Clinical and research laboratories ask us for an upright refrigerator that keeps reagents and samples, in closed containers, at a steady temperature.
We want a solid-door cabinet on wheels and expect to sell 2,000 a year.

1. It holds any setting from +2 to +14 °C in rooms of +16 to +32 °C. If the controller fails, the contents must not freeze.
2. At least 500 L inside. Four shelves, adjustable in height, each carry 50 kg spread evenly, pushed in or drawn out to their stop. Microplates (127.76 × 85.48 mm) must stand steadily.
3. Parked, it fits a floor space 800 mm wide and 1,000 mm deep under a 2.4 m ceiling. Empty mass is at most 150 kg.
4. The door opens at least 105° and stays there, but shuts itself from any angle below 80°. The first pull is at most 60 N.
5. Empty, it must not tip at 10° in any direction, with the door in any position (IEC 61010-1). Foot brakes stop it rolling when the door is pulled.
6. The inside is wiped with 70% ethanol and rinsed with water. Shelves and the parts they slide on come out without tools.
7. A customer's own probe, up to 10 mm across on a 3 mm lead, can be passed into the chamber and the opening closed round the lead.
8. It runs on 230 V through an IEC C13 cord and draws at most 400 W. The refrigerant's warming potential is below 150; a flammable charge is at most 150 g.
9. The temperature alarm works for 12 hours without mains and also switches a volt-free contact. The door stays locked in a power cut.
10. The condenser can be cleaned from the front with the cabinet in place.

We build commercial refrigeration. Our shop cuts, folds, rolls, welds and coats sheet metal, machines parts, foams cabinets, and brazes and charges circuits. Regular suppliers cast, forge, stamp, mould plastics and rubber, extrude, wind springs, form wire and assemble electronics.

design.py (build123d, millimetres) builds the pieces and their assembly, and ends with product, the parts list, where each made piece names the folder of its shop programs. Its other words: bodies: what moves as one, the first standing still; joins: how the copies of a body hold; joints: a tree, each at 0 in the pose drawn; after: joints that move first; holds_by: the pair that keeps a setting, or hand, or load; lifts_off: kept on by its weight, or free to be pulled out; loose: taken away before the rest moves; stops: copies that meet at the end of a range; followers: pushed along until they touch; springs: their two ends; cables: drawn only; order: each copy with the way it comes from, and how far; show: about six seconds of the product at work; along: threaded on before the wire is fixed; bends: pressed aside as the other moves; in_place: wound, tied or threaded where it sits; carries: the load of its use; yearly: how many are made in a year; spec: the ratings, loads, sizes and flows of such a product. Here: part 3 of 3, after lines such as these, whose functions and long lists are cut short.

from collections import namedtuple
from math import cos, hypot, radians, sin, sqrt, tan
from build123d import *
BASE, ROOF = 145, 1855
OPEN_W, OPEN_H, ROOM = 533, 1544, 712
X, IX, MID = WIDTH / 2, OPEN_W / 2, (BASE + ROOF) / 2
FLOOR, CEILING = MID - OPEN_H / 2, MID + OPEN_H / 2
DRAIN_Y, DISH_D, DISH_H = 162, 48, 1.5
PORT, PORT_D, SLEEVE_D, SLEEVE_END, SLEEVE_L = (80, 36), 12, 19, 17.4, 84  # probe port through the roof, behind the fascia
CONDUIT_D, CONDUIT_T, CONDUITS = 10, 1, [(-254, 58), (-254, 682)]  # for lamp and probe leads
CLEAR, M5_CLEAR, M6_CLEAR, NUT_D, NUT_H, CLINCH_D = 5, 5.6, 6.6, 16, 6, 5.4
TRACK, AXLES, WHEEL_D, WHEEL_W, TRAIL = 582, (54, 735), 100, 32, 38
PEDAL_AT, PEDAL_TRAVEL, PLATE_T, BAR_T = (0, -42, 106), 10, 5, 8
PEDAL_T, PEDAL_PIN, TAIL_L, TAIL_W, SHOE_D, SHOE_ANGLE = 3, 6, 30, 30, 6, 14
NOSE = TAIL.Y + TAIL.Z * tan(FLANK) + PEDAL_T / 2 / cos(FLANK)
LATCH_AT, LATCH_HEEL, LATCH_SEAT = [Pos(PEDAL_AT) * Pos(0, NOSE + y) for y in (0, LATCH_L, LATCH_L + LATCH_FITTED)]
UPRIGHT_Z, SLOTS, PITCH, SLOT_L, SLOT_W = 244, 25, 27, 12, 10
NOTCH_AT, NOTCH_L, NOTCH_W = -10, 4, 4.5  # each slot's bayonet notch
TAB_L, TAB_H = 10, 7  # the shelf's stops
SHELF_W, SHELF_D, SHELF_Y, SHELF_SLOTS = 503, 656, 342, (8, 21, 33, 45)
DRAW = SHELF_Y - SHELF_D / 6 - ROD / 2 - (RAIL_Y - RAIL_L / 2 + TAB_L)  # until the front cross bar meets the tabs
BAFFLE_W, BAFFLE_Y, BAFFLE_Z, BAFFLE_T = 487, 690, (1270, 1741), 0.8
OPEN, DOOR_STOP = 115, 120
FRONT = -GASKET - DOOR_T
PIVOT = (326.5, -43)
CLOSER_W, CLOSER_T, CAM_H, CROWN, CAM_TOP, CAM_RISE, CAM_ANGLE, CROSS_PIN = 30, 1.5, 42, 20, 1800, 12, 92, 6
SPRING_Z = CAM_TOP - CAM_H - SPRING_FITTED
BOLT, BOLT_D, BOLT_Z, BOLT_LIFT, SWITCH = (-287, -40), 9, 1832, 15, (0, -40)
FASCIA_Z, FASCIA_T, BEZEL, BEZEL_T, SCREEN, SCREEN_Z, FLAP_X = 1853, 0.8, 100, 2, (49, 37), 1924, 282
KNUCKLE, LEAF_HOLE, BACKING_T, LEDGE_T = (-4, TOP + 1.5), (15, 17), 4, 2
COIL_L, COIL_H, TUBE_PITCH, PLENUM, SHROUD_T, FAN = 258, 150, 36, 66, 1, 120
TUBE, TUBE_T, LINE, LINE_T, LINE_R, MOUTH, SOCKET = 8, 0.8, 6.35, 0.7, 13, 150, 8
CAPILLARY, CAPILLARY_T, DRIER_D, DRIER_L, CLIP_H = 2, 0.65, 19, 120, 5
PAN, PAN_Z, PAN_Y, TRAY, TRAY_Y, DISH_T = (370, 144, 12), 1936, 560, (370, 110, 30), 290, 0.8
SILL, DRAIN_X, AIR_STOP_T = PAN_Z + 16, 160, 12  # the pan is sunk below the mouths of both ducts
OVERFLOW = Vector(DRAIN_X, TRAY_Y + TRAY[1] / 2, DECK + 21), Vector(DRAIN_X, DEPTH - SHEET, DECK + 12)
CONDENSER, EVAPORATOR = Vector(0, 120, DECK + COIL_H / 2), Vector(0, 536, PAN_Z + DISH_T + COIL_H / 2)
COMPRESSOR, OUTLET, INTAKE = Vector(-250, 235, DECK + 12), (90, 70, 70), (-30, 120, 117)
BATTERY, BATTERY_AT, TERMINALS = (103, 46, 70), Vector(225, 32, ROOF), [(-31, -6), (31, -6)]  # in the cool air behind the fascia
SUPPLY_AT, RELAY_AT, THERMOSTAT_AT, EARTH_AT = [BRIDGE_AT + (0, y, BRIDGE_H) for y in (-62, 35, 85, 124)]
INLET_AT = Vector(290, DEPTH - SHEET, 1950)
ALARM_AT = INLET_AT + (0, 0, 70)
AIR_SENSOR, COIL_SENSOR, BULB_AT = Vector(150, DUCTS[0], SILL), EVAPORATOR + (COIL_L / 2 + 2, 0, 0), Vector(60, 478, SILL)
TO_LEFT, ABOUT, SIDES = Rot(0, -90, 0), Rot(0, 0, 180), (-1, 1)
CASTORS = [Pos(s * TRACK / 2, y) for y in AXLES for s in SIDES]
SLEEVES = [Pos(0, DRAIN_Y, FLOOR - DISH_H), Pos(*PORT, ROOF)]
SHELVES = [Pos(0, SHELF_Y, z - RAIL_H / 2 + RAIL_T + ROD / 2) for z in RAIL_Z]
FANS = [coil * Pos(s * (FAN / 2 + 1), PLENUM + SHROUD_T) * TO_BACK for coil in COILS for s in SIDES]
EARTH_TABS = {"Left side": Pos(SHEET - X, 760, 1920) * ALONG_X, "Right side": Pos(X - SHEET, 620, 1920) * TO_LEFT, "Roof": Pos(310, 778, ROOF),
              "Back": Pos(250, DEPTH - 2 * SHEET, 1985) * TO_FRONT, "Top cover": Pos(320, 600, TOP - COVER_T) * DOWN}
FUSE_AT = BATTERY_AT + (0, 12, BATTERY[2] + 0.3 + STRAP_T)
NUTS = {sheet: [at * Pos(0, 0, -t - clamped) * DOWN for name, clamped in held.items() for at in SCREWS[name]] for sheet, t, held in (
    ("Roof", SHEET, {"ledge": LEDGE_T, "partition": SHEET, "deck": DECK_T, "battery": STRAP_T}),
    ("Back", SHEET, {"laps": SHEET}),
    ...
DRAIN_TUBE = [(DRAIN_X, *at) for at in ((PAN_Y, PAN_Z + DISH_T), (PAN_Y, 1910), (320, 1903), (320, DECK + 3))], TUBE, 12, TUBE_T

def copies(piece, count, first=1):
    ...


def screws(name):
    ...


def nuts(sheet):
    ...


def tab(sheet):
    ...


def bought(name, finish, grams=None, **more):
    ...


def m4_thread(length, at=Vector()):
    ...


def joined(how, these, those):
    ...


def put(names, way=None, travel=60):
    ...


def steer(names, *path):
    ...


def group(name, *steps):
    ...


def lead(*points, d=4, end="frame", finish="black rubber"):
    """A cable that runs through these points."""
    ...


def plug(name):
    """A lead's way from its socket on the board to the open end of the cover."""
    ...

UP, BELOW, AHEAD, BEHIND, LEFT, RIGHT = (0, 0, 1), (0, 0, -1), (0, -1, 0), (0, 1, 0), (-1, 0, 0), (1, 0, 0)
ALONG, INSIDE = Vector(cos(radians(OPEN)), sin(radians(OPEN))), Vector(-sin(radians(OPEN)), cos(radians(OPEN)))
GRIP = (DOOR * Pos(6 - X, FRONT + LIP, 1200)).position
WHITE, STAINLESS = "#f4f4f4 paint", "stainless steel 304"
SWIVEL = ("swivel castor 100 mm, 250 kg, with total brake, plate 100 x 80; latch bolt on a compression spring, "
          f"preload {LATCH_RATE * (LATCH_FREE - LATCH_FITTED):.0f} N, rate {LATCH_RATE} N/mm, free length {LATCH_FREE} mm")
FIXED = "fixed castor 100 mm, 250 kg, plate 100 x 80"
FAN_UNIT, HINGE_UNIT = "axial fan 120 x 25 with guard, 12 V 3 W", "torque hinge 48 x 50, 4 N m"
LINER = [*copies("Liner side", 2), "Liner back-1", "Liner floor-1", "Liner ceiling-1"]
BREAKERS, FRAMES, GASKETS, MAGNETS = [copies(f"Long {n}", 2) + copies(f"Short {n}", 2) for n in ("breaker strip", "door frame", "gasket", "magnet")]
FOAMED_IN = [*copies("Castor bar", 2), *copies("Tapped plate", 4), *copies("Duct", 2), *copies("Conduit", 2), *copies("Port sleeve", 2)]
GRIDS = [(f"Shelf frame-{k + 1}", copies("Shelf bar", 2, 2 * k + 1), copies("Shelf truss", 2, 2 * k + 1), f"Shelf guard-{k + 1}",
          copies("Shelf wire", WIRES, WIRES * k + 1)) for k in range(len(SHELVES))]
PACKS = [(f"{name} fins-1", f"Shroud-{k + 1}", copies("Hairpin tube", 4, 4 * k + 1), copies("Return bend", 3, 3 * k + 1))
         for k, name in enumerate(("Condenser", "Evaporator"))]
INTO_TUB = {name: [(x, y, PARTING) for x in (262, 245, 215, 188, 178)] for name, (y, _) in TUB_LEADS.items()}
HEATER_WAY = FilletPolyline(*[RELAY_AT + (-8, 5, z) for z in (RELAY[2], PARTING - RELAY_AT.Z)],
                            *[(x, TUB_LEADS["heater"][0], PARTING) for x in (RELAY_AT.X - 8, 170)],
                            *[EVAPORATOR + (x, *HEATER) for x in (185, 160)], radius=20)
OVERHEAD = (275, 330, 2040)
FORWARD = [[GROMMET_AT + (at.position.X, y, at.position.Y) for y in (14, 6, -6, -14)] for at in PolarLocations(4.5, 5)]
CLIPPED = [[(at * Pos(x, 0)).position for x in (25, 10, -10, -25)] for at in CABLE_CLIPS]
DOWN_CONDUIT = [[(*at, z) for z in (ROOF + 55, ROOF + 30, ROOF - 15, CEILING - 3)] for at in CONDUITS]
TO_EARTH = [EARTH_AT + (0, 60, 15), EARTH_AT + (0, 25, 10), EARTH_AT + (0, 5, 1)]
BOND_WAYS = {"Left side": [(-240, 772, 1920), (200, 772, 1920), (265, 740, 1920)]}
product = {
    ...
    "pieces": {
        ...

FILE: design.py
        "Door switch": bought("flanged reed switch 6 mm", "black plastic", 4),
        "Sensor": bought("NTC temperature sensor 10k, potted", "black plastic", 3),
        "Product probe": bought("PT1000 angle probe 6 mm", "stainless steel", 20),
        "Probe clip": bought("push-in probe clip 6 mm", "chrome", 4, material="PA6"),
        "Battery": bought("sealed lead battery 12 V 2.2 Ah", "black plastic", 820),
        "Battery fuse": bought("insulated in-line fuse holder with blade fuse 2 A", "black plastic", 8),
        "Power supply": bought("enclosed power supply 230 V to 13.8 V, 50 W", "black plastic", 250),
        "Defrost heater": bought("sealed, earthed rod heater 8 x 270, 230 V 80 W, with thermostat and thermal fuse", "stainless steel", 70, material=STAINLESS),
        "Heater clip": bought("stainless push-on retaining clip 8", "stainless steel", material="stainless spring steel 301"),
        "Defrost relay": bought("sealed flange relay with insulated tabs, coil 12 V 0.9 W, contact 230 V 10 A", "black plastic", 35),
        "Safety thermostat": bought("sealed capillary thermostat, opens below a setting of -5 to +5 C, contact 230 V 6 A", "black plastic", 60),
        "Thermostat phial": bought("sensing phial 6.35 x 70 of the capillary thermostat", "copper", 12, material="copper"),
        "Stay clip": bought("push-in rubber pipe clip 19", "black rubber", material="rubber EPDM"),
        "Capillary clip": bought("push-in rubber pipe clip 2", "black rubber", material="rubber EPDM"),
        "Saddle clip": bought("rubber pipe clip 6.35", "black rubber", material="rubber EPDM"),
        "Fill hole cover": bought("self-adhesive sealing disc 36", "white plastic", material="PVC"),
        "Mains inlet": bought("mains inlet IEC C14 with fuse T4A and insulating boot, 230 V", "black plastic", 25),
        "Earth lug": bought("earth lug M5 with tabs", "copper", material="copper"),
        "Earth tab": bought("weld tab 6.3 x 0.8", "steel", material="steel"),
        "Cable clip": bought("self-adhesive cable clip 7 mm", "black plastic", material="PA6"),
        "Grommet": bought("open grommet for a hole of 20", "black rubber", material="rubber EPDM"),
        "Lead bung": bought("split rubber bung 8.8 x 10 for a lead of 3", "black rubber", material="rubber EPDM"),
        "Suction lagging": bought("cellular rubber pipe insulation 8 x 5", "black rubber", 15, material="rubber NBR"),
        "Castor plate": bought(SWIVEL, "zinc steel", 450),
        "Castor fork": bought(SWIVEL, "zinc steel", 500),
        "Castor pedal": bought(SWIVEL, "blackened steel", 70),
        "Latch bolt": bought(SWIVEL, "blackened steel", 13),
        "Latch spring": bought(SWIVEL, "blackened steel", 4, material="spring steel"),
        "Front wheel": bought(SWIVEL, "#dcdcdc plastic", 250),
        "Fixed castor": bought(FIXED, "zinc steel", 480),
        "Rear wheel": bought(FIXED, "#dcdcdc plastic", 250),
        "Fascia hinge": bought(HINGE_UNIT, "zinc steel"),
        "Fascia hinge wing": bought(HINGE_UNIT, "zinc steel"),
        "Long magnet": bought("flexible magnet strip 10 x 3 x 1650, mitred", "black rubber", 180, material="rubber NBR"),  # ferrite-filled
        "Short magnet": bought("flexible magnet strip 10 x 3 x 639, mitred", "black rubber", 70, material="rubber NBR"),  # ferrite-filled
        "Blanking cap": bought("barbed blanking cap for M5, grip 5.6", "white plastic", material="LDPE"),
        "Short blanking cap": bought("barbed blanking cap for a hole of 5.6, grip 0.6", "white plastic", material="LDPE"),
        "Weld nut": bought("flanged weld nut M4, 16 x 6", "steel", material="steel", threads=[m4_thread(NUT_H)]),
        "Liner nut": bought("stainless flanged weld nut M4, 16 x 6", "stainless steel", material=STAINLESS, threads=[m4_thread(NUT_H)]),
        "Weld bush": bought("weld bush M6 x 21", "stainless steel", material=STAINLESS,
                            threads=[{"male": False, "d": 6, "pitch": 1, "from": [0, 0, ROOM - BAFFLE_Y - BAFFLE_T], "to": [0, 0, 0]}]),
        "Cross pin": bought("hardened dowel pin 6 m6 x 24 to ISO 8734", "steel", material="bearing steel 100Cr6"),
        "Tube end": bought("square tube plug 30 x 30", "black plastic", material="LDPE"),
        "Thrust race": bought("needle thrust race 12 x 26 x 4 with its washers", "steel", material="bearing steel 100Cr6"),
        "Shaft washer": bought("large washer 5.3 x 15 x 1.2", "zinc steel", material="steel"),
        "Mount washer": bought("large washer 6.4 x 18 x 1.6", "zinc steel", material="steel"),
        "Alarm socket": bought("panel socket, 3 poles, for the volt-free contact", "black plastic", 8,
                               threads=[{"male": True, "d": 12, "pitch": 1, "from": [0, 0, 0], "to": [0, 0, -12]}]),
        # machine screws that have no lock nut carry a nylon locking patch
        "Sheet screw": bought("ISO7045 M4x8", "stainless steel"),
        "Fan screw": bought("ISO7045 M4x30", "stainless steel"),
        "Baffle screw": bought("ISO7045 M6x12", "stainless steel"),
        **{name: {"bought": size} for name, size in {
            "Ballast bolt": "ISO4017 M8x30",
            "Castor bolt": "ISO4017 M8x16", "Stop plate screw": "TAPPING 4.2x16", "Closer screw": "TAPPING 4.2x16", "Switch magnet": "MAGNET 10x3",
            "Bracket screw": "ISO4762 M5x12", "Shaft screw": "ISO4762 M5x12", "Stop washer": "ISO7089 M6", "Shroud nut": "CLINCH M4",
            "Hinge plate screw": "ISO10642 M5x12", "Angle screw": "ISO7380 M6x16", "Stop screw": "ISO4762 M6x16", "Hinge nut": "ISO7040 M8",
            "Angle nut": "ISO7040 M6", "Stop nut": "ISO7040 M6", "Fan nut": "CLINCH M4", "Closer nut": "ISO7040 M12", "Socket nut": "ISO4035 M12x1",
            "Mount stud": "STUD M6x30", "Mount nut": "ISO7040 M6", "Standoff": "STANDOFF M3x8",
            "Inlet screw": "ISO7045 M4x10", "Inlet nut": "ISO10511 M4",
            "Board screw": "ISO7045 M3x6", "Earth stud": "STUD M5x12", "Earth nut": "ISO7040 M5"}.items()},
    },
    "bodies": {
        "frame": ["Cabinet foam-1"],
        "door": ["Door foam-1", "Door skin-1", "Bottom cap-1", "Top cap-1", "Door panel-1", *FRAMES, *GASKETS, *MAGNETS, "Switch magnet-1",
                 "Stop plate-1", *copies("Stop plate screw", 2), "Bush-1", "Closer head-1", "Closer screw-1", "Closer tube-1", "Tube end-1",
                 "Fill hole cover-3"],
        "cam": ["Closer cam-1"],
        "bolt": ["Lock bolt-1"],
        "fascia": ["Fascia-1", "Bezel-1", "Display-1", "Hinge backing-1", *copies("Fascia hinge wing", 2), *screws("fascia")],
        **{f"shelf {k}": [frame, *bars, *trusses, guard, *wires] for k, (frame, bars, trusses, guard, wires) in enumerate(GRIDS, 1)},
        **{f"{piece.lower()} {k}": [f"{piece}-{k}"] for k in (1, 2)
           for piece in ("Castor fork", "Castor pedal", "Latch bolt", "Front wheel", "Rear wheel")},
        **{f"fan rotor {k}": [f"Fan rotor-{k}"] for k in range(1, len(FANS) + 1)},
        "drain stopper": ["Drain stopper-1"],
        "port stopper": ["Port stopper-1"],
    },
    "joins": [
        # seam-welded liner, spot-welded uprights
        *joined("weld", LINER[:2], LINER[2:]), *joined("weld", LINER[2], LINER[3:] + copies("Weld bush", 2)),
        *joined("weld", LINER[0], copies("Upright", 4)), *joined("weld", LINER[1], copies("Upright", 4, 5)),
        *[[f"Rail-{2 * k + s + 1}", f"Upright-{4 * s + 2 * j + (slot > SLOTS) + 1}", "rests"]  # its tongues lie in the bayonet notches
          for k, slot in enumerate(SHELF_SLOTS) for s in (0, 1) for j in (0, 1)],
        # the foam is poured in and bonds to what it rises against
        *joined("overmould", "Cabinet foam-1", ["Left side-1", "Right side-1", "Base-1", "Roof-1", "Back-1", *LINER, *BREAKERS, *FOAMED_IN]),
        *joined("overmould", "Door foam-1", ["Door skin-1", "Bottom cap-1", "Top cap-1", "Door panel-1", "Closer tube-1", *FRAMES]),
        *joined("weld", GASKETS[:2], GASKETS[2:]),  # mitres fused on a hot plate
        *[[a, b, "snap"] for a, b in zip(FRAMES, GASKETS)],
        *[[f"Tapped plate-{k}", f"Castor bar-{k}", "weld"] for k in (1, 2)], *joined("weld", copies("Tapped plate", 2, 3), "Roof-1"),
        *joined("glue", copies("Duct", 2) + copies("Conduit", 2), LINER[4]),  # sealant holds them, in the roof's holes, while the foam rises
        *joined("glue", copies("Fill hole cover", 2), "Back-1"), ["Fill hole cover-3", "Bottom cap-1", "glue"],
        ["Tube end-1", "Closer tube-1", "press"], ["Cross pin-1", "Closer shaft-1", "press"],
        ["Bush-1", "Stop plate-1", "press"], ["Switch magnet-1", "Top cap-1", "glue"],
        # projection-welded nuts, tabs and backing strips
        *[join for sheet in NUTS for join in joined("weld", sheet + "-1", nuts(sheet))], *joined("weld", LINER[4], copies("Liner nut", 3)),
        *[[sheet + "-1", tab(sheet), "weld"] for sheet in EARTH_TABS],
        ["Hinge backing-1", "Fascia-1", "weld"], ["Hinge backing-2", "Top cover-1", "weld"],
        # resistance-welded shelves
        *[join for frame, bars, trusses, guard, wires in GRIDS
          for join in joined("weld", frame, [*bars, *trusses, guard, *wires]) + joined("weld", bars, wires)],
        # tubes expanded in the fins, sockets brazed by torch
        *[join for fins, shroud, pins, bends in PACKS for join in joined("crimp", [fins, shroud], pins)
          + joined("solder", bends[0], pins[:2]) + joined("solder", bends[1], pins[2:]) + joined("solder", bends[2], pins[::2])],
        *joined("solder", "Discharge line-1", ["Compressor-1", "Hairpin tube-4"]), *joined("solder", "Drier-1", ["Hairpin tube-2", "Capillary-1"]),
        *joined("solder", "Reducer-1", ["Capillary-1", "Hairpin tube-6"]), *joined("solder", "Suction line-1", ["Hairpin tube-8", "Compressor-1"]),
        ["Capillary-1", "Suction line-1", "solder"], ["Heater clip-1", "Defrost heater-1", "clamp"],
        # rubber clips carry the pipework
        *[[f"Stay clip-{k}", f"Pipe stay-{k}", "snap"] for k in (1, 2)], *joined("snap", copies("Capillary clip", 2), "Deck-1"),
        ["Stay clip-1", "Drier-1", "clamp"], ["Stay clip-2", "Suction lagging-1", "clamp"], ["Saddle clip-4", "Thermostat phial-1", "clamp"],
        *joined("clamp", copies("Capillary clip", 2), "Capillary-1"), *joined("clamp", copies("Saddle clip", 3), "Discharge line-1"),
        # sealant on pan and tray, adhesive tape under sensors, bezel, display, lamp and clips
        *joined("glue", "Drip pan-1", ["Evaporator tub-1", "Drain tube-1"]), ["Suction lagging-1", "Suction line-1", "glue"],
        *joined("glue", "Evaporator tub-1", ["Roof-1", "Evaporator hood-1"]),  # bedded, with lines and leads, in butyl mastic that stays soft
        ["Evaporation tray-1", "Deck-1", "glue"], ["Sensor-1", "Evaporator tub-1", "glue"], ["Sensor-2", "Shroud-2", "glue"],
        ["Overflow pipe-1", "Evaporation tray-1", "glue"], ["Saddle clip-3", "Shroud-1", "glue"], ["Saddle clip-4", "Evaporator tub-1", "glue"],
        *joined("glue", copies("Saddle clip", 2), "Evaporation tray-1"),
        *joined("glue", copies("Air stop", 2), "Shroud-2"), ["Battery fuse-1", "Battery strap-1", "glue"],
        *joined("press", [*copies("Mount stud", 4), *copies("Standoff", 4)], "Deck-1"),  # self-clinching
        ["Earth stud-1", "Mains bridge-1", "press"], *joined("press", copies("Shroud nut", 2), "Shroud-1"),  # self-clinching
        *joined("glue", ["Bezel-1", "Display-1"], "Fascia-1"), ["Lamp-1", LINER[0], "glue"], ["Door switch-1", "Lock ledge-1", "glue"],
        *joined("snap", copies("Probe clip", 2), "Baffle-1"), *joined("clamp", copies("Probe clip", 2), "Product probe-1"),
        *joined("snap", copies("Blanking cap", 2), "Tapped plate-1"), ["Short blanking cap-1", "Left side-1", "snap"],
        *[[f"Fan nut-{k + 1}", f"Shroud-{k // 8 + 1}", "press"] for k in range(16)],  # self-clinching
        *[[f"Lead bung-{k}", f"Conduit-{k}", "press"] for k in (1, 2)],
        ["Grommet-1", "Air partition-1", "snap"], ["Cable clip-1", "Deck-1", "glue"], *joined("glue", copies("Cable clip", 2, 2), "Roof-1"),
    ],
    "joints": [
        {"name": "door", "type": "hinge", "on": "frame", "moves": "door", "at": [*PIVOT, MID], "axis": UP,
         "range": [-OPEN, DOOR_STOP - OPEN], "after": {"bolt": BOLT_LIFT}},
        {"name": "cam", "type": "slide", "on": "door", "moves": "cam", "at": [*PIVOT, CAM_TOP], "axis": UP, "range": [0, CAM_RISE]},
        {"name": "bolt", "type": "slide", "on": "frame", "moves": "bolt", "at": [*BOLT, ROOF], "axis": UP, "range": [0, BOLT_LIFT],
         "holds_by": ["Lock bolt-1", "Lock-1"]},
        {"name": "fascia", "type": "hinge", "on": "frame", "moves": "fascia", "at": [0, *KNUCKLE], "axis": LEFT, "range": [0, 90],
         "holds_by": ["Fascia hinge wing-1", "Fascia hinge-1"]},
        *[{"name": f"shelf {k}", "type": "slide", "on": "frame", "moves": f"shelf {k}", "at": at.position, "axis": AHEAD, "range": [0, DRAW],
           "lifts_off": True} for k, at in enumerate(SHELVES, 1)],
        *[{"name": f"{body} {k + 1}", "type": "hinge", "on": on, "moves": f"{body} {k + 1}", "at": at.position, "axis": axis, **more}
          for k in (0, 1) for body, on, at, axis, more in (
              ("castor fork", "frame", CASTORS[k] * Pos(0, 0, 132), UP, {}),
              ("castor pedal", f"castor fork {k + 1}", CASTORS[k] * Pos(PEDAL_AT), RIGHT,
               {"range": [0, PEDAL_TRAVEL], "holds_by": [f"Castor pedal-{k + 1}", f"Latch bolt-{k + 1}"]}),
              ("front wheel", f"castor fork {k + 1}", CASTORS[k] * Pos(0, -TRAIL, WHEEL_D / 2), RIGHT, {}),
              ("rear wheel", "frame", CASTORS[k + 2] * Pos(0, 0, WHEEL_D / 2), RIGHT, {}))],
        *[{"name": f"latch bolt {k}", "type": "slide", "on": f"castor fork {k}", "moves": f"latch bolt {k}", "at": (at * LATCH_AT).position,
           "axis": BEHIND, "range": [0, TAIL_L + PEDAL_T / 2 - NOSE]} for k, at in enumerate(CASTORS[:2], 1)],
        *[{"name": f"fan rotor {k}", "type": "hinge", "on": "frame", "moves": f"fan rotor {k}", "at": at.position, "axis": BEHIND}
          for k, at in enumerate(FANS, 1)],
        *[{"name": name.lower(), "type": "slide", "on": "frame", "moves": name.lower(), "at": SLEEVES[k].position, "axis": UP, "range": [0, 12],
           "loose": True, "holds_by": [f"{name}-1", f"Port sleeve-{k + 1}"], **more}
          for k, (name, more) in enumerate((("Drain stopper", {}), ("Port stopper", {"after": {"fascia": 90}})))],
    ],
    "stops": [{"joint": "door", "at": -OPEN, "between": ["Long gasket-1", "Left side-1"]},
              {"joint": "door", "at": DOOR_STOP - OPEN, "between": ["Stop plate-1", "Stop screw-1"]},
              {"joint": "fascia", "at": 0, "between": ["Fascia-1", "Left side-1"]},
              {"joint": "fascia", "at": 90, "between": ["Fascia hinge wing-1", "Fascia hinge-1"]},
              *[{"joint": f"castor pedal {k}", "at": at, "between": [f"Castor pedal-{k}", f"{piece}-{k}"]}
                for k in (1, 2) for at, piece in ((0, "Castor fork"), (PEDAL_TRAVEL, "Front wheel"))],
              *[{"joint": f"shelf {k}", "at": at, "between": [rod, f"Rail-{2 * k}"]}
                for k, (frame, bars, *_) in enumerate(GRIDS, 1) for at, rod in ((0, frame), (DRAW, bars[0]))]],
    "bends": [list(pair) for pair in zip(GASKETS, BREAKERS)],  # the bellows fold on these and on the steel flanges round them
    "followers": [{"joint": "cam", "between": ["Closer cam-1", "Cross pin-1"], "toward": 1},
                  *[{"joint": f"latch bolt {k}", "between": [f"Latch bolt-{k}", f"Castor pedal-{k}"], "toward": -1} for k in (1, 2)]],
    "springs": [{"copy": "Closer spring-1", "from": ["frame", [*PIVOT, SPRING_Z]], "to": ["cam", [*PIVOT, CAM_TOP - CAM_H]]},
                *[{"copy": f"Latch spring-{k}", "from": [f"castor fork {k}", (at * LATCH_SEAT).position],
                   "to": [f"latch bolt {k}", (at * LATCH_HEEL).position]} for k, at in enumerate(CASTORS[:2], 1)]],
    "cables": [
        # mains, three cores each; the safety thermostat lies in the compressor's live core, the relay in the heater's
        lead(INLET_AT + (7, -28, 0), (297, 740, 1930), *CLIPPED[0], (320, 580, 1950), (320, 480, 1975), SUPPLY_AT + (20, 60, 55), SUPPLY_AT + (20, 45, 32), d=7),
        lead(INLET_AT + (-7, -28, 0), (283, 600, 1965), THERMOSTAT_AT + (0, 20, 55), THERMOSTAT_AT + (0, 10, 36), d=7),
        lead(THERMOSTAT_AT + (-12, 18, 25), (268, 560, 1935), (262, 750, 1890), *CLIPPED[1], *CLIPPED[2], (-268, 750, 1885), (-272, 600, 1885),
             COMPRESSOR + (-10, 200, 40), COMPRESSOR + (-10, 130, 40), d=7),
        lead(INLET_AT + (0, -28, -8), (302, 600, 1975), (302, 480, 1985), RELAY_AT + (8, 10, 55), RELAY_AT + (8, 5, 28), d=7),
        lead(*[HEATER_WAY @ (k / 80) for k in range(81)], d=6),
        lead(INLET_AT + (0, -28, 8), (290, 680, 1935), *TO_EARTH, d=3, finish="green plastic"),
        *[lead(*[(at * Pos(0, 0, z)).position for z in (10, 25)], *BOND_WAYS.get(sheet, []), *TO_EARTH, d=3, finish="green plastic")
          for sheet, at in EARTH_TABS.items()],
        lead(*plug("supply"), SUPPLY_AT + (-20, -60, 55), SUPPLY_AT + (-15, -45, 32)),
        lead(*plug("defrost"), (296, 260, 1975), RELAY_AT + (0, -20, 55), RELAY_AT + (0, -8, 28), d=3),
        lead(*plug("battery"), (230, 150, 1975), *FORWARD[4], FUSE_AT + (0, 0, 30), FUSE_AT + (0, 0, 10)),
        *[lead(FUSE_AT + (s * 15, 0, 5), FUSE_AT + (s * 27, -5, 14), BATTERY_AT + (*at, BATTERY[2] + 6), d=2) for s, at in zip(SIDES, TERMINALS)],
        lead(*plug("lock"), *FORWARD[0], (160, 64, 1930), (125, 66, 1868), (-150, 66, 1868), (-290, 15, 1900), (-290, -10, 1900)),
        lead(*plug("door"), (245, 150, 1975), *FORWARD[1], (170, 10, 1950), (20, -30, 1895), (*SWITCH, ROOF + LEDGE_T + 14), d=3),
        lead(*plug("lamp"), *FORWARD[2], (160, 72, 1930), (125, 73, 1868), (-150, 73, 1868), (-225, 62, 1915), *DOWN_CONDUIT[0],
             (*CONDUITS[0], CEILING - 20), (2 - IX, 15, MID + 700), d=3),
        lead(*plug("probe"), (255, 380, 1990), (258, 720, 2000), (200, 772, 2010), (-200, 772, 2010), (-254, 735, 1970), *DOWN_CONDUIT[1], d=3),
        *[lead(*plug("condenser fans"), (170, 190, 2010), CONDENSER + (x + 25, PLENUM + 14, 75), CONDENSER + (x, PLENUM + 14, FAN / 2), d=3)
          for x in (-20, 100)],
        lead(*plug("inverter"), (180, 250, 1950), (140, 352, 1935), (-150, 352, 1935), COMPRESSOR + (20, 115, 50), d=3),
        lead(*plug("alarm"), (290, 400, 2010), ALARM_AT - (0, 15, 0)),
        lead(*plug("air"), OVERHEAD, *INTO_TUB["air"], (170, 445, 2000), AIR_SENSOR + (0, 0, 6), d=3),
        lead(*plug("coil"), OVERHEAD, *INTO_TUB["coil"], COIL_SENSOR + (25, 0, 10), COIL_SENSOR + (6, 0, 0), d=3),
        *[lead(*plug("evaporator fans"), OVERHEAD, *INTO_TUB["fans"], *[EVAPORATOR + (u, PLENUM + 14, z) for u, z in ((135, 67), (x + 10, 67), (x, FAN / 2))], d=3)
          for x in (-20, 100)],
        lead(THERMOSTAT_AT + (-10, -10, 36), (280, 478, 2020), *INTO_TUB["bulb"], (165, 478, 1980), BULB_AT + (35, 0, CLIP_H + LINE / 2), d=2, finish="copper"),
        lead(*plug("display"), (290, 110, 1985), *FORWARD[3], (150, 40, 2090), (100, -20, 2100), (0, FRONT + 13, SCREEN_Z + 20), end="fascia"),
    ],
    "order": [
        put(LINER[2]), put(copies("Weld bush", 2), AHEAD), put(LINER[0], LEFT), put(LINER[1], RIGHT),
        put(copies("Upright", 8), AHEAD, ROOM), put(LINER[3], BELOW),
        group("ceiling", put(LINER[4]), put(copies("Liner nut", 3), UP)), put("@ceiling", UP),
        *[put(strip, AHEAD) for strip in BREAKERS], put(copies("Duct", 2), UP),
        *[group(f"bar {k}", put(f"Castor bar-{k}"), put(f"Tapped plate-{k}", AHEAD)) for k in (1, 2)],
        group("base", put("Base-1"), put("@bar 1", UP), put("@bar 2", UP)), put("@base", BELOW, 100),
        group("roof", put("Roof-1"), put(copies("Tapped plate", 2, 3) + nuts("Roof"), BELOW), put(tab("Roof"), UP)), put("@roof", UP, 100),
        group("back", put("Back-1"), put([tab("Back"), *nuts("Back")], AHEAD)), put("@back", BEHIND),
        group("left", put("Left side-1"), put(tab("Left side"), RIGHT)), put("@left", LEFT),
        group("right", put("Right side-1"), put(tab("Right side"), LEFT)), put("@right", RIGHT), put(copies("Conduit", 2), UP, 400),
        steer("Port sleeve-1", (0, 0, 120), (0, -300, 0)), put("Port sleeve-2", UP, 400), put(screws("laps"), BEHIND),
        {"put": ["Cabinet foam-1"], "in_place": "poured"}, put(copies("Fill hole cover", 2), BEHIND),
        *[put([f"{n}-{k}" for n in ("Castor plate", "Castor fork", "Castor pedal", "Latch bolt", "Latch spring", "Front wheel")], BELOW) for k in (1, 2)],
        *[put([f"Fixed castor-{k}", f"Rear wheel-{k}"], BELOW) for k in (1, 2)],
        *[steer(copies("Castor bolt", 16)[k::4], (0, 0, -18), (s * 60, 0, 0)) for k, s in enumerate((-1, -1, 1, 1))],
        put("Ballast plate-1", BELOW), put(copies("Ballast bolt", 4), BELOW),
        group("tub", put("Evaporator tub-1"), put(["Drip pan-1", "Sensor-1", "Saddle clip-4"], UP, 200), put("Drain tube-1", BELOW, 100)),
        *[group(name, put(shroud), put(copies("Fan nut", 8, first), AHEAD, 120), *more, put(fins, AHEAD, 120), put(pins, RIGHT, 320), put(bends, LEFT))
          for name, first, more, (fins, shroud, pins, bends)
          in zip(("condenser", "evaporator"), (1, 9), ([put(copies("Shroud nut", 2), UP, 160)], []), PACKS)],

        # the circuit is brazed in a jig, which sets it on the deck at the bench
        group("circuit", put("Suction line-1"), put("Capillary-1", LEFT, 250), {"put": ["Suction lagging-1"], "along": "Suction line-1"},
              steer("Compressor-1", (0, -10, 0), (0, 0, 15), (300, 0, 0)), put(["Drier-1", "Reducer-1"], RIGHT, 200), put("Discharge line-1", RIGHT, 200),
              steer("@condenser", (20, 0, 0), (0, 0, -12), (0, -200, 0)), put("@evaporator", RIGHT, 400),
              put("Defrost heater-1", RIGHT, 320), steer("Heater clip-1", (-6, 0, 0), (0, 0, -60)),
              *[steer([f"Fan-{k}", f"Fan rotor-{k}"], (0, 25, 0), (0, 0, -200)) for k in range(1, len(FANS) + 1)],
              *[steer(copies("Fan screw", 16)[k::2], (0, 34, 0), (0, 0, 200)) for k in (0, 1)],
              put(copies("Rubber mount", 4) + copies("Saddle clip", 2), BELOW), steer("Saddle clip-3", (-25, 0, 0), (0, 0, -8), (0, -60, 0))),
        group("bridge", put("Mains bridge-1"), put([*nuts("Mains bridge"), "Earth stud-1"], BELOW),
              put(["Power supply-1", "Defrost relay-1", "Safety thermostat-1", "Earth lug-1"], UP), put([*screws("mains"), "Earth nut-1"], UP)),
        group("unit", put("Deck-1"), put([*nuts("Deck"), *copies("Mount stud", 4), *copies("Standoff", 4)], BELOW),
              put(["Evaporation tray-1", *copies("Pipe stay", 2), *copies("Capillary clip", 2)], UP), put(screws("stays") + copies("Stay clip", 2), UP, 150),
              put("@tub", UP, 300), put("@circuit", UP, 300), put(screws("shroud"), BELOW),
              *[steer(f"{n}-{k}", (0, 0, 12), *way) for n in ("Mount washer", "Mount nut")
                for k, way in enumerate([way for s in SIDES for way in ([(0, -200, 0)], [(s * 30, 0, 0), (0, 0, 300)])], 1)],
              put(["Sensor-2", "Thermostat phial-1", *copies("Air stop", 2)], UP, 300), put("Evaporator hood-1", UP, 100),
              put(["Tub strap-1", "Control board-1"], UP, 300), put("@bridge", UP, 300), put(copies("Board screw", 4), UP, 300),
              put("Board cover-1", UP, 300), put(screws("strap") + screws("bridge") + screws("box"), UP, 300)),
        put("@unit", UP, 300), put(screws("deck"), UP, 300), put("Overflow pipe-1", (OVERFLOW[1] - OVERFLOW[0]).normalized(), 480),
        put("Battery-1", AHEAD, 80), put("Battery strap-1", UP, 300), put(["Battery fuse-1", *screws("battery")], UP, 300),
        group("partition", put("Air partition-1"), put(nuts("Air partition"), BEHIND), put("Grommet-1", AHEAD)), put("@partition", UP, 300),
        put(screws("partition") + copies("Cable clip", 3) + copies("Lead bung", 2) + ["Port stopper-1"], UP, 300),
        put(["Mains inlet-1", "Alarm socket-1"], BEHIND), put(copies("Inlet screw", 2), BEHIND),
        steer(["Socket nut-1", *copies("Inlet nut", 2)], (0, -25, 0), (0, 0, 220)),
        group("lock", put("Lock ledge-1"), put(["Lock-1", "Lock bolt-1"], UP), put("Door switch-1", UP), put(screws("lock"), BELOW)),
        put("@lock", UP, 320), put(screws("ledge"), UP, 300),
        group("probe", put("Product probe-1"), put("Probe clip-1", RIGHT, 80), put("Probe clip-2", RIGHT)),
        group("baffle", put("Baffle-1"), put("@probe", AHEAD, 100)),
        steer("@baffle", (0, -15, 0), (0, 0, -15), (0, -ROOM, 0)), put(copies("Baffle screw", 2), AHEAD, ROOM),
        steer(screws("baffle"), (0, 0, -20), (0, -ROOM, 0)), steer("Lamp-1", (20, 0, 0), (0, -100, 0)),
        group("hinge", put("Hinge plate-1"), put("Hinge angle-1", AHEAD), put(copies("Angle screw", 3), AHEAD, 80), put(copies("Angle nut", 3), BEHIND),
              put(["Hinge pin-1", "Stop washer-1"], UP), put("Stop screw-1", UP), put(["Hinge nut-1", "Stop nut-1"], BELOW)),
        put("@hinge", AHEAD), put([*copies("Hinge plate screw", 3), *copies("Blanking cap", 2), "Short blanking cap-1"], AHEAD, 15),
        group("closer", put("Closer shaft-1"), put("Cross pin-1", RIGHT),
              *[put(n + "-1", BELOW, 260) for n in ("Closer cam", "Closer spring", "Thrust race", "Closer nut")]),
        group("pocket", put("Closer tube-1"), put("Tube end-1", BELOW)),
        *[group(strip.lower(), put(strip), put(magnet, way, OPEN_H + 200)) for strip, magnet, way in zip(GASKETS, MAGNETS, (UP, UP, ALONG, ALONG))],
        group("gasket", put("@long gasket-1"), put("@short gasket-1", BELOW), put("@short gasket-2", UP), put("@long gasket-2", ALONG)),
        group("door", put("Door skin-1"), put("Bottom cap-1", BELOW), put("Top cap-1", UP), put("Switch magnet-1", UP),
              put("@pocket", UP, 260), put("Door panel-1", INSIDE), *[put(strip, INSIDE) for strip in FRAMES],
              {"put": ["Door foam-1"], "in_place": "poured"}, put(["Stop plate-1", "Fill hole cover-3"], BELOW),
              put(["Bush-1", *copies("Stop plate screw", 2)], BELOW),
              put("@closer", UP, 260), put("Closer head-1", UP), put("Closer screw-1", UP), put("@gasket", INSIDE)),
        steer("@door", (0, 0, 25), (0, -200, 0)),
        steer("Top bracket-1", (0, 0, 8), (0, -150, 0)), put([*copies("Bracket screw", 3), "Shaft washer-1"], UP, 300), put("Shaft screw-1", UP),
        group("cover", put("Top cover-1"), put([*nuts("Top cover"), tab("Top cover"), "Hinge backing-2"], BELOW)),
        put("@cover", UP), put(screws("cover top"), UP), put(screws("cover front"), AHEAD), put(screws("cover back") + screws("corners"), BEHIND),
        group("fascia", put("Fascia-1"), put("Hinge backing-1", BEHIND), put("Display-1", BEHIND, 80), put("Bezel-1", AHEAD),
              *[put([f"Fascia hinge-{k}", f"Fascia hinge wing-{k}"], UP) for k in (1, 2)], put(screws("fascia"), UP)),
        put("@fascia", AHEAD, 800), put(screws("hinges"), UP),
        *[steer(copies("Rail", 8)[k::2], (0, 0, NOTCH_L + 0.5), (0, -5.2 * s, 0), (-30 * s, 0, 0), (0, -1400, 0)) for k, s in enumerate(SIDES)],
        *[step for k, (frame, bars, trusses, guard, wires) in enumerate(GRIDS, 1) for step in (
            group(f"grid {k}", put(frame), put(bars + trusses, BELOW), put([guard, *wires], UP)),
            steer(f"@grid {k}", (0, 0, TAB_H + 1), (0, -1400, 0)))],
        steer("Drain stopper-1", (0, 0, 30), (0, -300, 0)),
    ],
    "show": [{"light": True, "seconds": 0.4}, {"move": {"shelf 3": DRAW}, "seconds": 0.9}, {"move": {"shelf 3": 0, "bolt": BOLT_LIFT}, "seconds": 0.9},
             {"move": {"door": -OPEN}, "seconds": 1.5}, {"move": {"bolt": 0, **{f"fan rotor {k + 1}": 720 for k in range(len(FANS))}}, "seconds": 0.6},
             {"move": {"bolt": BOLT_LIFT}, "seconds": 0.3}, {"move": {"door": 0}, "seconds": 1.5}],
    "carries": [{"on": wires, "newtons": 590} for *_, wires in GRIDS],
    "spec": {
        "size": [None, None, 2135], "grams": 145000, "volts": 230, "watts": 300, "range_c": [0, 35], "ambient": 45,  # in the condenser's air
        "hot": {"Defrost heater-1": 70},  # its sheath, 1.2 W/cm2 in the fins' collars, when the defrost ends
        "wetted": [*LINER, "Baffle-1", "Door panel-1", *GASKETS, "Shelf frame-1", "Port sleeve-1", "Drain stopper-1", "Drip pan-1", "Drain tube-1",
                   "Evaporation tray-1", "Overflow pipe-1", "Discharge line-1"], "meets": ["water", "ethanol"],
        "flows": [{"of": "water", "bar": 0, "in": [DRAIN_X, PAN_Y, PAN_Z - 2], "out": Vector(DRAIN_TUBE[0][-1]) + (0, 0, 2), "bore": 6}],
        "acts": [
            {"act": "castor brake", "joint": "castor pedal 1", "from": 0, "to": PEDAL_TRAVEL, "grip": "Castor pedal-1",
             "at": (CASTORS[0] * Pos(0, -105, 89.5)).position, "hold": "Left side-1",
             "by": ["Latch spring-1", "Latch bolt-1", ["Latch bolt-1", "Castor pedal-1"]],
             "curve": [[0, 58], [2.3, 62], [3, 42], [5.5, 0], [7.7, -33], [PEDAL_TRAVEL, -31]], "source": "worked"},
            {"act": "door", "joint": "door", "from": -OPEN, "to": 0, "grip": "Door skin-1", "at": GRIP, "hold": "Left side-1",
             "by": [*MAGNETS, "suction", "Closer spring-1", ["Closer cam-1", "Cross pin-1"]],
             "curve": [[-OPEN, 45], [2 - OPEN, 7], [CAM_ANGLE - OPEN - 8, 9], [CAM_ANGLE - OPEN + 5, 2], [0, 2]], "source": "worked"},
            {"act": "drawer", "joint": "shelf 3", "from": 0, "to": DRAW, "grip": "Shelf frame-3", "at": (SHELVES[2] * Pos(0, -SHELF_D / 2)).position,
             "hold": "Left side-1", "by": [["Shelf frame-3", "Rail-5"], ["Shelf frame-3", "Rail-6"]], "curve": [[0, 7], [5, 6], [DRAW, 6]], "source": "worked"},
            {"act": "swing shut", "joint": "door", "from": 0, "to": -OPEN, "grip": "Door skin-1", "at": GRIP, "hold": "Left side-1",
             "by": ["Closer spring-1", ["Closer cam-1", "Cross pin-1"]],
             "curve": [[0, 2], [CAM_ANGLE - OPEN + 5, 2], [CAM_ANGLE - OPEN - 8, -4], [-OPEN, -3]], "source": "worked"},
            {"act": "pull stopper", "joint": "drain stopper", "from": 0, "to": 12, "grip": "Drain stopper-1", "at": [0, DRAIN_Y, FLOOR + 2],
             "hold": "Liner floor-1", "by": [["Drain stopper-1", "Port sleeve-1"]], "curve": [[0, 8], [8, 2], [12, 0]], "source": "worked"},
            {"act": "raise fascia", "joint": "fascia", "from": 0, "to": 90, "grip": "Fascia-1", "at": [-150, FRONT, FASCIA_Z + 2], "hold": "Left side-1",
             "by": ["bought torque hinges"], "curve": [[0, 31], [90, 36]], "source": "worked"},
            {"act": "open probe port", "joint": "port stopper", "from": 0, "to": 12, "grip": "Port stopper-1", "at": [PORT[0] - 6, PORT[1], ROOF + 12],
             "hold": "Left side-1", "by": [["Port stopper-1", "Port sleeve-2"]], "curve": [[0, 8], [8, 2], [12, 0]], "source": "worked"},
        ],
    },
}
